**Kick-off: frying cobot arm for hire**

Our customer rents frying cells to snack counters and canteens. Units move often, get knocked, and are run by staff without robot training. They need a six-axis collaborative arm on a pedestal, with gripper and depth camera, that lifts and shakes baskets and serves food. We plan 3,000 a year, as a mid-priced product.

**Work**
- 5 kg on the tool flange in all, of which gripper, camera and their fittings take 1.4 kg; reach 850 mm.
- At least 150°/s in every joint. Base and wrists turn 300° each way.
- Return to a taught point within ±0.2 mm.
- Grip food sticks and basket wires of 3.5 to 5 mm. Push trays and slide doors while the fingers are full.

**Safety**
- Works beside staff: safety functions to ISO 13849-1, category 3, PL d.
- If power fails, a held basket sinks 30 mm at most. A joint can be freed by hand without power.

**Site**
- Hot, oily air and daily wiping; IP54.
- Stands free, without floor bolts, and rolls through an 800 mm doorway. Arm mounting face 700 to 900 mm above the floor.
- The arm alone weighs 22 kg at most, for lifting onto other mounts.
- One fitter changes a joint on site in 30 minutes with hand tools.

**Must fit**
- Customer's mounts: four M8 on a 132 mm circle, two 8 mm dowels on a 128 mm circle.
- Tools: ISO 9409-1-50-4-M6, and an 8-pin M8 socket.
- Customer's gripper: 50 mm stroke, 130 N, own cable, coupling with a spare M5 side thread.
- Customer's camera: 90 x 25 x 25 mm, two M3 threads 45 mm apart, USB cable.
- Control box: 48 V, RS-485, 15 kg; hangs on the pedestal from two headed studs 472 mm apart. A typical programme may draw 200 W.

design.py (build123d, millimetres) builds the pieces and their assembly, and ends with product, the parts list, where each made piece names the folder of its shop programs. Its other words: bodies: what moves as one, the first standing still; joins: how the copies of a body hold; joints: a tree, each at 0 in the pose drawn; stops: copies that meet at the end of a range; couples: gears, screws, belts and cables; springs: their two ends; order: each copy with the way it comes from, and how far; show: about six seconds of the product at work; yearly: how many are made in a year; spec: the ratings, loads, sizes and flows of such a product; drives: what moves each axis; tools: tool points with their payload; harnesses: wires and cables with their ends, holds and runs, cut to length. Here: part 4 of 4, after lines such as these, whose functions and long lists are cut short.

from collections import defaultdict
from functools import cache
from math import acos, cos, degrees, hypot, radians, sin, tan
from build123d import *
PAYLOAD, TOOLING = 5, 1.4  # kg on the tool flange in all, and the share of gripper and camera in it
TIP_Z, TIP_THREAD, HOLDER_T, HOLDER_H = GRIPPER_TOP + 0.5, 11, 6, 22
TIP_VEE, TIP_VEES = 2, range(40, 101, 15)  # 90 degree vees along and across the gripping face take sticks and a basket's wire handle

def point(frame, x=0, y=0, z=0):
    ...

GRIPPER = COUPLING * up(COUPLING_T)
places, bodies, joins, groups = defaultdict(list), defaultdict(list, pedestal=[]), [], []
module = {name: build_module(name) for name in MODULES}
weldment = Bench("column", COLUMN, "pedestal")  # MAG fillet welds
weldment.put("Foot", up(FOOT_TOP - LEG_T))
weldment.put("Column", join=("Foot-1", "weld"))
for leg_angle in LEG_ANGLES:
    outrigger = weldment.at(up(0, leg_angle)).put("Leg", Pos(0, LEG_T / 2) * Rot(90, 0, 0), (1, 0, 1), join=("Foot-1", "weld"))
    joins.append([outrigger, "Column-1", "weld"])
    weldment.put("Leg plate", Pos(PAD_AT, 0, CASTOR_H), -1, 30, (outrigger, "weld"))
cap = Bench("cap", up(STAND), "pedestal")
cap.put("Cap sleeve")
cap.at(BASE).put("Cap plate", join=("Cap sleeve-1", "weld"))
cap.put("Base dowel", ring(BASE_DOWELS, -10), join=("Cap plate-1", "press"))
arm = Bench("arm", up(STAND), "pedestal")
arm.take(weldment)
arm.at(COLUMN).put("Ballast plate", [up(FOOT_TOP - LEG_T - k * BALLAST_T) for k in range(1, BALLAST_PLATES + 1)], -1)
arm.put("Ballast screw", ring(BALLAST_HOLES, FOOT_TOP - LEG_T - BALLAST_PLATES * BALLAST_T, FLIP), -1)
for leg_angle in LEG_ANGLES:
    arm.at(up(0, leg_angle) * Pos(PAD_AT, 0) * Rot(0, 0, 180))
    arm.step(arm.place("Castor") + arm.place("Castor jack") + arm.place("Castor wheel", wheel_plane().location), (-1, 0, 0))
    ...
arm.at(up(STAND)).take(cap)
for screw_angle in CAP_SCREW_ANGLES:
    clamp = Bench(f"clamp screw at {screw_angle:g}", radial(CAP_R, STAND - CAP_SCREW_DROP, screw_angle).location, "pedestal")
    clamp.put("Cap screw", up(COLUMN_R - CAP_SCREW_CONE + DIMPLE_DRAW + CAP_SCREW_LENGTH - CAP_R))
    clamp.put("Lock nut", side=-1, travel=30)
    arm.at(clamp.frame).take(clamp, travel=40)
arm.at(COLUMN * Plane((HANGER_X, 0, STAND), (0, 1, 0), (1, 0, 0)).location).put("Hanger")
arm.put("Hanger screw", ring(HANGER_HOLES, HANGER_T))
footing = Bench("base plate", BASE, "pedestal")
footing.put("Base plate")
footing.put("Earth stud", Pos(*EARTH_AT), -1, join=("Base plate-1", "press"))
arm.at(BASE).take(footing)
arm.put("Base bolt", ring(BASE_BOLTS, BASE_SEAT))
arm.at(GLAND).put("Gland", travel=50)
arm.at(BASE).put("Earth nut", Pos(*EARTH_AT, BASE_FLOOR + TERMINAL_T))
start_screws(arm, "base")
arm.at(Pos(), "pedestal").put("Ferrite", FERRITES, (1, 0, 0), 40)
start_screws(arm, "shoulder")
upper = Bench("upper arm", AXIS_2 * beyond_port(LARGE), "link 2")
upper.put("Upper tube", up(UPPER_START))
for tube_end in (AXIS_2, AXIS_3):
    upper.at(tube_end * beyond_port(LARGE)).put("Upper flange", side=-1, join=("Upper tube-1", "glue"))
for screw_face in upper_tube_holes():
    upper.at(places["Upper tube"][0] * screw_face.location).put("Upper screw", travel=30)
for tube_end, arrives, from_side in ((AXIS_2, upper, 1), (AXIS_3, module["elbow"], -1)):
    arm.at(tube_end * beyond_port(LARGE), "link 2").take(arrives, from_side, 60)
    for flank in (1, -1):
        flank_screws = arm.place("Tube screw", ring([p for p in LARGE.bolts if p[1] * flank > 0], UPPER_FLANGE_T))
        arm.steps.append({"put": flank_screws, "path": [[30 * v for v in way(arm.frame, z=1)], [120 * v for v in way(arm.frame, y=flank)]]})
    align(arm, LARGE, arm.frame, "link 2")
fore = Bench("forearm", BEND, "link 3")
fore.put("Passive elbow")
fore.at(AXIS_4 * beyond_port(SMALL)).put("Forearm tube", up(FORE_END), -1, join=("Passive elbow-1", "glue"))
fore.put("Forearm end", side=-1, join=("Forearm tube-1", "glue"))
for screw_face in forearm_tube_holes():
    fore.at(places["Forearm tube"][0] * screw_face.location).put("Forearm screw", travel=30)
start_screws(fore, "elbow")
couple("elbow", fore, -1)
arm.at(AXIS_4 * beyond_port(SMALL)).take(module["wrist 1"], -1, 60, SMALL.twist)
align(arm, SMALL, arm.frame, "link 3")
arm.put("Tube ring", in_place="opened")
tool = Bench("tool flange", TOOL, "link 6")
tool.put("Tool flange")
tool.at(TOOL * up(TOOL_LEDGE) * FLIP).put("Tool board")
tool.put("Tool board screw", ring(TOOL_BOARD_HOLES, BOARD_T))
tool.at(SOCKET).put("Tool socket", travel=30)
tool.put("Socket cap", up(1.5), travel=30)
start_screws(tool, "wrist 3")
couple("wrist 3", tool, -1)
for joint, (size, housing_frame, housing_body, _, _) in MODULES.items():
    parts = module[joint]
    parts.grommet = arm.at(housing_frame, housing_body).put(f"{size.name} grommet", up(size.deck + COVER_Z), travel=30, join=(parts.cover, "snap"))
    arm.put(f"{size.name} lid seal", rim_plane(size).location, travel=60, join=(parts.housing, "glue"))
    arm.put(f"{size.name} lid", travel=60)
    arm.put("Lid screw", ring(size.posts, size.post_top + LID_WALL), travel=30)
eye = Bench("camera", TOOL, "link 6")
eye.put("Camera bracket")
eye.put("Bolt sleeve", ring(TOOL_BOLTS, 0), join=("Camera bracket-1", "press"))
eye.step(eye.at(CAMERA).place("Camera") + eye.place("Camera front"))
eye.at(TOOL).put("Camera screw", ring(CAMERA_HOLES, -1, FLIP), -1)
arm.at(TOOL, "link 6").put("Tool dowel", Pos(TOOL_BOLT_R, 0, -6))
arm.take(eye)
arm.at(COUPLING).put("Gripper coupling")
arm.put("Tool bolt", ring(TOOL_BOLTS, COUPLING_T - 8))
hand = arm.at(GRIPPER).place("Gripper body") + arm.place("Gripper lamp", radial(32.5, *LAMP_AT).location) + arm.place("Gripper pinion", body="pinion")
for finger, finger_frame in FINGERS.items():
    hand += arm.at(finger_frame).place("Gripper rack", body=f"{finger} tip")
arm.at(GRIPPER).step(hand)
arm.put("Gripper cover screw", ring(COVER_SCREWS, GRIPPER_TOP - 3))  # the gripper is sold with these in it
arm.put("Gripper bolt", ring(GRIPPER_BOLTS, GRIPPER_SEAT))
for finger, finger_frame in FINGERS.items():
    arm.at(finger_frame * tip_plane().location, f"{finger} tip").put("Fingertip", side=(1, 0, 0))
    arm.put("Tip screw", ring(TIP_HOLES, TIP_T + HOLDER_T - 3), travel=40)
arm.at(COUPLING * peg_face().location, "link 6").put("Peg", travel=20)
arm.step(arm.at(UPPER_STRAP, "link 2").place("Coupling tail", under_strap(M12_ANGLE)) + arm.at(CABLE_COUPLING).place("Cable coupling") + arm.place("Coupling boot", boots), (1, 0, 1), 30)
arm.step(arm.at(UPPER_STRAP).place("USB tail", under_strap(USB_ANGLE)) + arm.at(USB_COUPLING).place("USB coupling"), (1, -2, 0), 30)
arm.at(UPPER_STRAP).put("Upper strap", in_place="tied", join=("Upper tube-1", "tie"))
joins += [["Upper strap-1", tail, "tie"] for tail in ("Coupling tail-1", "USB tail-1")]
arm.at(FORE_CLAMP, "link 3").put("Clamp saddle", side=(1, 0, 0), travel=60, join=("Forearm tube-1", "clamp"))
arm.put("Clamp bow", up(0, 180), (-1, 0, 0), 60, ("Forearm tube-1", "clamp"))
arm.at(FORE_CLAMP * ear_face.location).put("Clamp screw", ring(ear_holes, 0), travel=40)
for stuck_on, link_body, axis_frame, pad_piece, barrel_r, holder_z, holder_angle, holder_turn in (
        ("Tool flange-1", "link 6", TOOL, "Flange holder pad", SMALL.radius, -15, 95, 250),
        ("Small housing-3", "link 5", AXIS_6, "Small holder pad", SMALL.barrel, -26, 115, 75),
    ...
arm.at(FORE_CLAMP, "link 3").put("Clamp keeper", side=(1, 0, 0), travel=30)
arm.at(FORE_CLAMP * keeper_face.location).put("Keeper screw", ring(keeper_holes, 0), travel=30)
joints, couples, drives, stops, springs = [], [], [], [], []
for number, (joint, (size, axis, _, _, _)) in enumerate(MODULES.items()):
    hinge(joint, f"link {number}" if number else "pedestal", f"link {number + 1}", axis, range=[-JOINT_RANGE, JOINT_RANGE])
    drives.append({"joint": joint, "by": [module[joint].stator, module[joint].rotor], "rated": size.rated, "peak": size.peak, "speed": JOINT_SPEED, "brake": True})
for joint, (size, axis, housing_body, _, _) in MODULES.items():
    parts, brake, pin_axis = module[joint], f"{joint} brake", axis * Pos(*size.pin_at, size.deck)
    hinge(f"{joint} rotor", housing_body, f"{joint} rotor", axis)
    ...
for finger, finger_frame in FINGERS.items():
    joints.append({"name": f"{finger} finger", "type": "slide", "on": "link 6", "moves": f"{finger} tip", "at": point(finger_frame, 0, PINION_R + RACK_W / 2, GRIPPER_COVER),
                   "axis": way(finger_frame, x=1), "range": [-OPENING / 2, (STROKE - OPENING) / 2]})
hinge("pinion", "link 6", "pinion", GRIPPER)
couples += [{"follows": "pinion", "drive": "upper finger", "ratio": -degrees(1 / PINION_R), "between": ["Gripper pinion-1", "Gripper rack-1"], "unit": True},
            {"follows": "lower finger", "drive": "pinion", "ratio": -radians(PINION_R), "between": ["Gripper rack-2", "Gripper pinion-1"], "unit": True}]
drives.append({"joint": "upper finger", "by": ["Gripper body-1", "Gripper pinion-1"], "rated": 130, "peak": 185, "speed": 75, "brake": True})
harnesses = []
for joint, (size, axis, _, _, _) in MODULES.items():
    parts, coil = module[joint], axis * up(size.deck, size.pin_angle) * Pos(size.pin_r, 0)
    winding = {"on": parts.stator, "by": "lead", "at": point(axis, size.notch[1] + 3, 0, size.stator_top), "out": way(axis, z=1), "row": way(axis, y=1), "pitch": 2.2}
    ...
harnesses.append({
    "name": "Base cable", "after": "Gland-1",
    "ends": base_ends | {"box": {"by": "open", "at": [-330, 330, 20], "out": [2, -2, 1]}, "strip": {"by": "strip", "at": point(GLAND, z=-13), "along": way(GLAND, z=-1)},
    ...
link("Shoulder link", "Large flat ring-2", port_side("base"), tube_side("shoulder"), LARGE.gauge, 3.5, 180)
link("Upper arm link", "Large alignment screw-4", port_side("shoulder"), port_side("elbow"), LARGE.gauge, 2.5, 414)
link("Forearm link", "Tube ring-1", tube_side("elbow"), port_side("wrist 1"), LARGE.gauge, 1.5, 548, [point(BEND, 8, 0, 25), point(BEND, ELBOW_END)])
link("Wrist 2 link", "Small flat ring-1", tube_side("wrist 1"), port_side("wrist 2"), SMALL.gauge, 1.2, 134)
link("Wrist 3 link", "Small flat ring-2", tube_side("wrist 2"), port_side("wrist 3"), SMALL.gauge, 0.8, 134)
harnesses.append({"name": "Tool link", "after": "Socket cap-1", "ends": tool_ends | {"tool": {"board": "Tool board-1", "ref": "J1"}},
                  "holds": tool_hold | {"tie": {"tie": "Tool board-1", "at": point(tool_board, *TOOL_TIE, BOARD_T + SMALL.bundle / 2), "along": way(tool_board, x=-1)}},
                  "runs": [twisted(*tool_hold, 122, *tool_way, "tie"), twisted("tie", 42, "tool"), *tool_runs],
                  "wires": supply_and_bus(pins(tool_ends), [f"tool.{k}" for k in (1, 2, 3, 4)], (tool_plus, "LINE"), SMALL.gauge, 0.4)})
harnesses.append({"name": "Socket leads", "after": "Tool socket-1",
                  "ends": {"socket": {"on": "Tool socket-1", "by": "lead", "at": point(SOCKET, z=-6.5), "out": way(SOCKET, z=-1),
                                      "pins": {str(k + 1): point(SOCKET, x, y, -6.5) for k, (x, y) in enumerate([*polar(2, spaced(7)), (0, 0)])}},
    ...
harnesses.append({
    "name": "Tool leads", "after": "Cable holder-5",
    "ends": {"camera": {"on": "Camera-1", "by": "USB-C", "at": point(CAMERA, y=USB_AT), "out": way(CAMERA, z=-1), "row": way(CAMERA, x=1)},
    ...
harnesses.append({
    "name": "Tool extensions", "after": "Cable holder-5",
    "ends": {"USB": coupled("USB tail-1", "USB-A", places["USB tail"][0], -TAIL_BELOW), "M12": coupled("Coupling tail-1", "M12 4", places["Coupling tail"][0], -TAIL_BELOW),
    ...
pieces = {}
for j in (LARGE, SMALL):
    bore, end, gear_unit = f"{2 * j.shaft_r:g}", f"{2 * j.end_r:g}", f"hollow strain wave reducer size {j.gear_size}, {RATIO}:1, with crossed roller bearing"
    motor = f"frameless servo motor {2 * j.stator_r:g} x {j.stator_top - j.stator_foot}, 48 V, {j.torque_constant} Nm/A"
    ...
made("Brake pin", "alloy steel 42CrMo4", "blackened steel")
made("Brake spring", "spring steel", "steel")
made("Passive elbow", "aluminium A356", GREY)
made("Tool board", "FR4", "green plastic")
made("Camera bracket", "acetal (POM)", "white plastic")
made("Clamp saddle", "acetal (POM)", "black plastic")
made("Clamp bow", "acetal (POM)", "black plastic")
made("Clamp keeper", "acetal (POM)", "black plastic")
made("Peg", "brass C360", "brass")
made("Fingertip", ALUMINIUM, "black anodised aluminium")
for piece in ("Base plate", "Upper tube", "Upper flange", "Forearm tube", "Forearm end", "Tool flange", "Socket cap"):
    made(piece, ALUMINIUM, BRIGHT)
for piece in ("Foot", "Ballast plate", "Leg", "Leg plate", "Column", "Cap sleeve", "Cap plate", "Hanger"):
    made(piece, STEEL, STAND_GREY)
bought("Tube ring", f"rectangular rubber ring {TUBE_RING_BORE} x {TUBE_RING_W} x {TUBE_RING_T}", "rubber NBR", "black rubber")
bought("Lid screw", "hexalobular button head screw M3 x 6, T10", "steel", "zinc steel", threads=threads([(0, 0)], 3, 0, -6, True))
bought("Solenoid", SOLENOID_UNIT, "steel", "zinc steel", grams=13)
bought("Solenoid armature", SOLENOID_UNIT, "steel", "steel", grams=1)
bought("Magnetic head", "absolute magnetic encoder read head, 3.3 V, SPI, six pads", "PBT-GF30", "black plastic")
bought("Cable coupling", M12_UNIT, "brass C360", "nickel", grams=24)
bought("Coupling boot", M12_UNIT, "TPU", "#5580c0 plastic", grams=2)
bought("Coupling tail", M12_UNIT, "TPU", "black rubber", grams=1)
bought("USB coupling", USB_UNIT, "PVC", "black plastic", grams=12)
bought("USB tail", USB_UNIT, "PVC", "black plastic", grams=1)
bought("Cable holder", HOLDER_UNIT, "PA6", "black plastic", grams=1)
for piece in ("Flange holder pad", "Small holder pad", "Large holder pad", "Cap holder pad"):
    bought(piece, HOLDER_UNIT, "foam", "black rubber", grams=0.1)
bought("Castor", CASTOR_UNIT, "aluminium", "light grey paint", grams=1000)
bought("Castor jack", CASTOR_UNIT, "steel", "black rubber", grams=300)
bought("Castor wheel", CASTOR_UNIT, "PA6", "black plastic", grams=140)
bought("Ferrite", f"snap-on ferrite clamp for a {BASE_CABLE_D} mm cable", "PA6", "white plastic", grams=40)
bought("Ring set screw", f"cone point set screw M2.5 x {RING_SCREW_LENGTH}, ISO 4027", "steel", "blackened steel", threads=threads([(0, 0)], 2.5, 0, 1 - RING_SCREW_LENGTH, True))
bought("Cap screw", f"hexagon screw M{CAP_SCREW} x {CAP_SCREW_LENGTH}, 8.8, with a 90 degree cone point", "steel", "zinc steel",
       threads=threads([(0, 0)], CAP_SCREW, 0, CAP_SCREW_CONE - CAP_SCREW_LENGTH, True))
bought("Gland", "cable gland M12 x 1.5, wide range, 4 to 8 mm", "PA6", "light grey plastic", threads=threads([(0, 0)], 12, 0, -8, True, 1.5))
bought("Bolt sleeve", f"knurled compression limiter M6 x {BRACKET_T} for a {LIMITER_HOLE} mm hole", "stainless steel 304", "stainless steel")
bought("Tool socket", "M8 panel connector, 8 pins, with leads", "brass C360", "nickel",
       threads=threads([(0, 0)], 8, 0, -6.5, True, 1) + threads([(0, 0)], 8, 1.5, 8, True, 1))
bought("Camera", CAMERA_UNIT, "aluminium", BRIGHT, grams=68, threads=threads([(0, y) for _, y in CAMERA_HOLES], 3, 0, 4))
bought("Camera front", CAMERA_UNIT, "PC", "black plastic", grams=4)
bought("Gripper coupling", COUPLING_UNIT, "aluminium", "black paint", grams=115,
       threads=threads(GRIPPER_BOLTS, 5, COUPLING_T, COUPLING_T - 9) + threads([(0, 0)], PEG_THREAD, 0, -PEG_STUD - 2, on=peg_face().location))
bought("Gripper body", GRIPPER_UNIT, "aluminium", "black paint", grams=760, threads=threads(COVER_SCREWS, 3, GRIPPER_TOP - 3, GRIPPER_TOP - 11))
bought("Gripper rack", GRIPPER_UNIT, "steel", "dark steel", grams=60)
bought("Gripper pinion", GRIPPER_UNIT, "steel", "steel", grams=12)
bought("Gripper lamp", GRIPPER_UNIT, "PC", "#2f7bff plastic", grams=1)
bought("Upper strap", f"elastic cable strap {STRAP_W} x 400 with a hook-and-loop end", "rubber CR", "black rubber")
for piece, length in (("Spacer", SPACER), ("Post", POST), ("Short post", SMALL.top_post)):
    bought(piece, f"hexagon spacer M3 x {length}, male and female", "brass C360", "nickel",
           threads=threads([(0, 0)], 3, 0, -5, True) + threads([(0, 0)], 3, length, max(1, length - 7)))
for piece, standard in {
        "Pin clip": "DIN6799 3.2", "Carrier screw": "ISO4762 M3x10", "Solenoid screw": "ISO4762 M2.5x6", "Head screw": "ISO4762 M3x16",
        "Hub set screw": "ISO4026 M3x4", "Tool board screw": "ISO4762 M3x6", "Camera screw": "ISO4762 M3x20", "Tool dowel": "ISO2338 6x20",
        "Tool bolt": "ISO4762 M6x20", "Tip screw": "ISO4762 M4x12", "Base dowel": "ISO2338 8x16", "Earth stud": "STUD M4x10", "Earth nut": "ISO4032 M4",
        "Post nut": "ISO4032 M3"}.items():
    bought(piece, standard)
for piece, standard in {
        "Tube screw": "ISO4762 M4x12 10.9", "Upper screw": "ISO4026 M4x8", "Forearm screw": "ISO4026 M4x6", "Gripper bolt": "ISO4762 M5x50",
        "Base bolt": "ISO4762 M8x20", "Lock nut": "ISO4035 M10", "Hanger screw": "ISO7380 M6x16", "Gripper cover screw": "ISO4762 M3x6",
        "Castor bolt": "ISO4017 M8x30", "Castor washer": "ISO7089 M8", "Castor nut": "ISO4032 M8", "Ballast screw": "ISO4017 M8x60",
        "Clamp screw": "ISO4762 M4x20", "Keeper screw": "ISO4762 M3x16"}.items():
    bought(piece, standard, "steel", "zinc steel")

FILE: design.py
product = {
    "name": "Six-axis collaborative frying arm on its pedestal",
    "yearly": 3000,
    "pieces": pieces,
    "bodies": dict(bodies),
    "joins": joins,
    "joints": joints,
    "couples": couples,
    "stops": stops,
    "springs": springs,
    "drives": drives,
    # The arm carries 5 kg; gripper and camera are drawn, and the rest is held between the fingertips
    "tools": [{"on": "Gripper body-1", "at": point(GRIPPER, z=TIP_Z + TIP_VEES[2]), "payload_kg": PAYLOAD - TOOLING}],
    "harnesses": harnesses,
    "order": groups + arm.steps,
    # The arm's 18.4 kg, 1.4 kg of tooling, an estimate of 48 kg for the pedestal, and 107 kg of ballast
    "spec": {"grams": 18400 + round(1000 * TOOLING) + 48000 + 107000, "volts": 48, "watts": 200, "ip": 54, "mates": [["Tool flange-1", "PCD 50"], ["Base plate-1", "PCD 132"]]},
    "show": [
        {"move": {"base": 70, "shoulder": -5, "elbow": 10, "wrist 1": 13, "wrist 2": -112, "wrist 3": 30, "upper finger": 10}, "seconds": 1.3},
        {"move": {"shoulder": -14, "elbow": -6, "wrist 1": -12}, "seconds": 0.8},
        {"move": {"upper finger": -9}, "seconds": 0.5},
        {"move": {"shoulder": -5, "elbow": 10, "wrist 1": 13, "wrist 3": 55}, "seconds": 0.7},
        {"move": {"wrist 3": 5}, "seconds": 0.5},
        {"move": {"base": -10, "shoulder": -25, "elbow": 10, "wrist 1": -70, "wrist 3": 62}, "seconds": 1.3},
        {"move": {"upper finger": 10}, "seconds": 0.5},
        {"move": {"base": 0, "shoulder": 0, "elbow": 0, "wrist 1": 0, "wrist 2": 0, "wrist 3": 0, "upper finger": 0}, "seconds": 1.2},
    ],
}
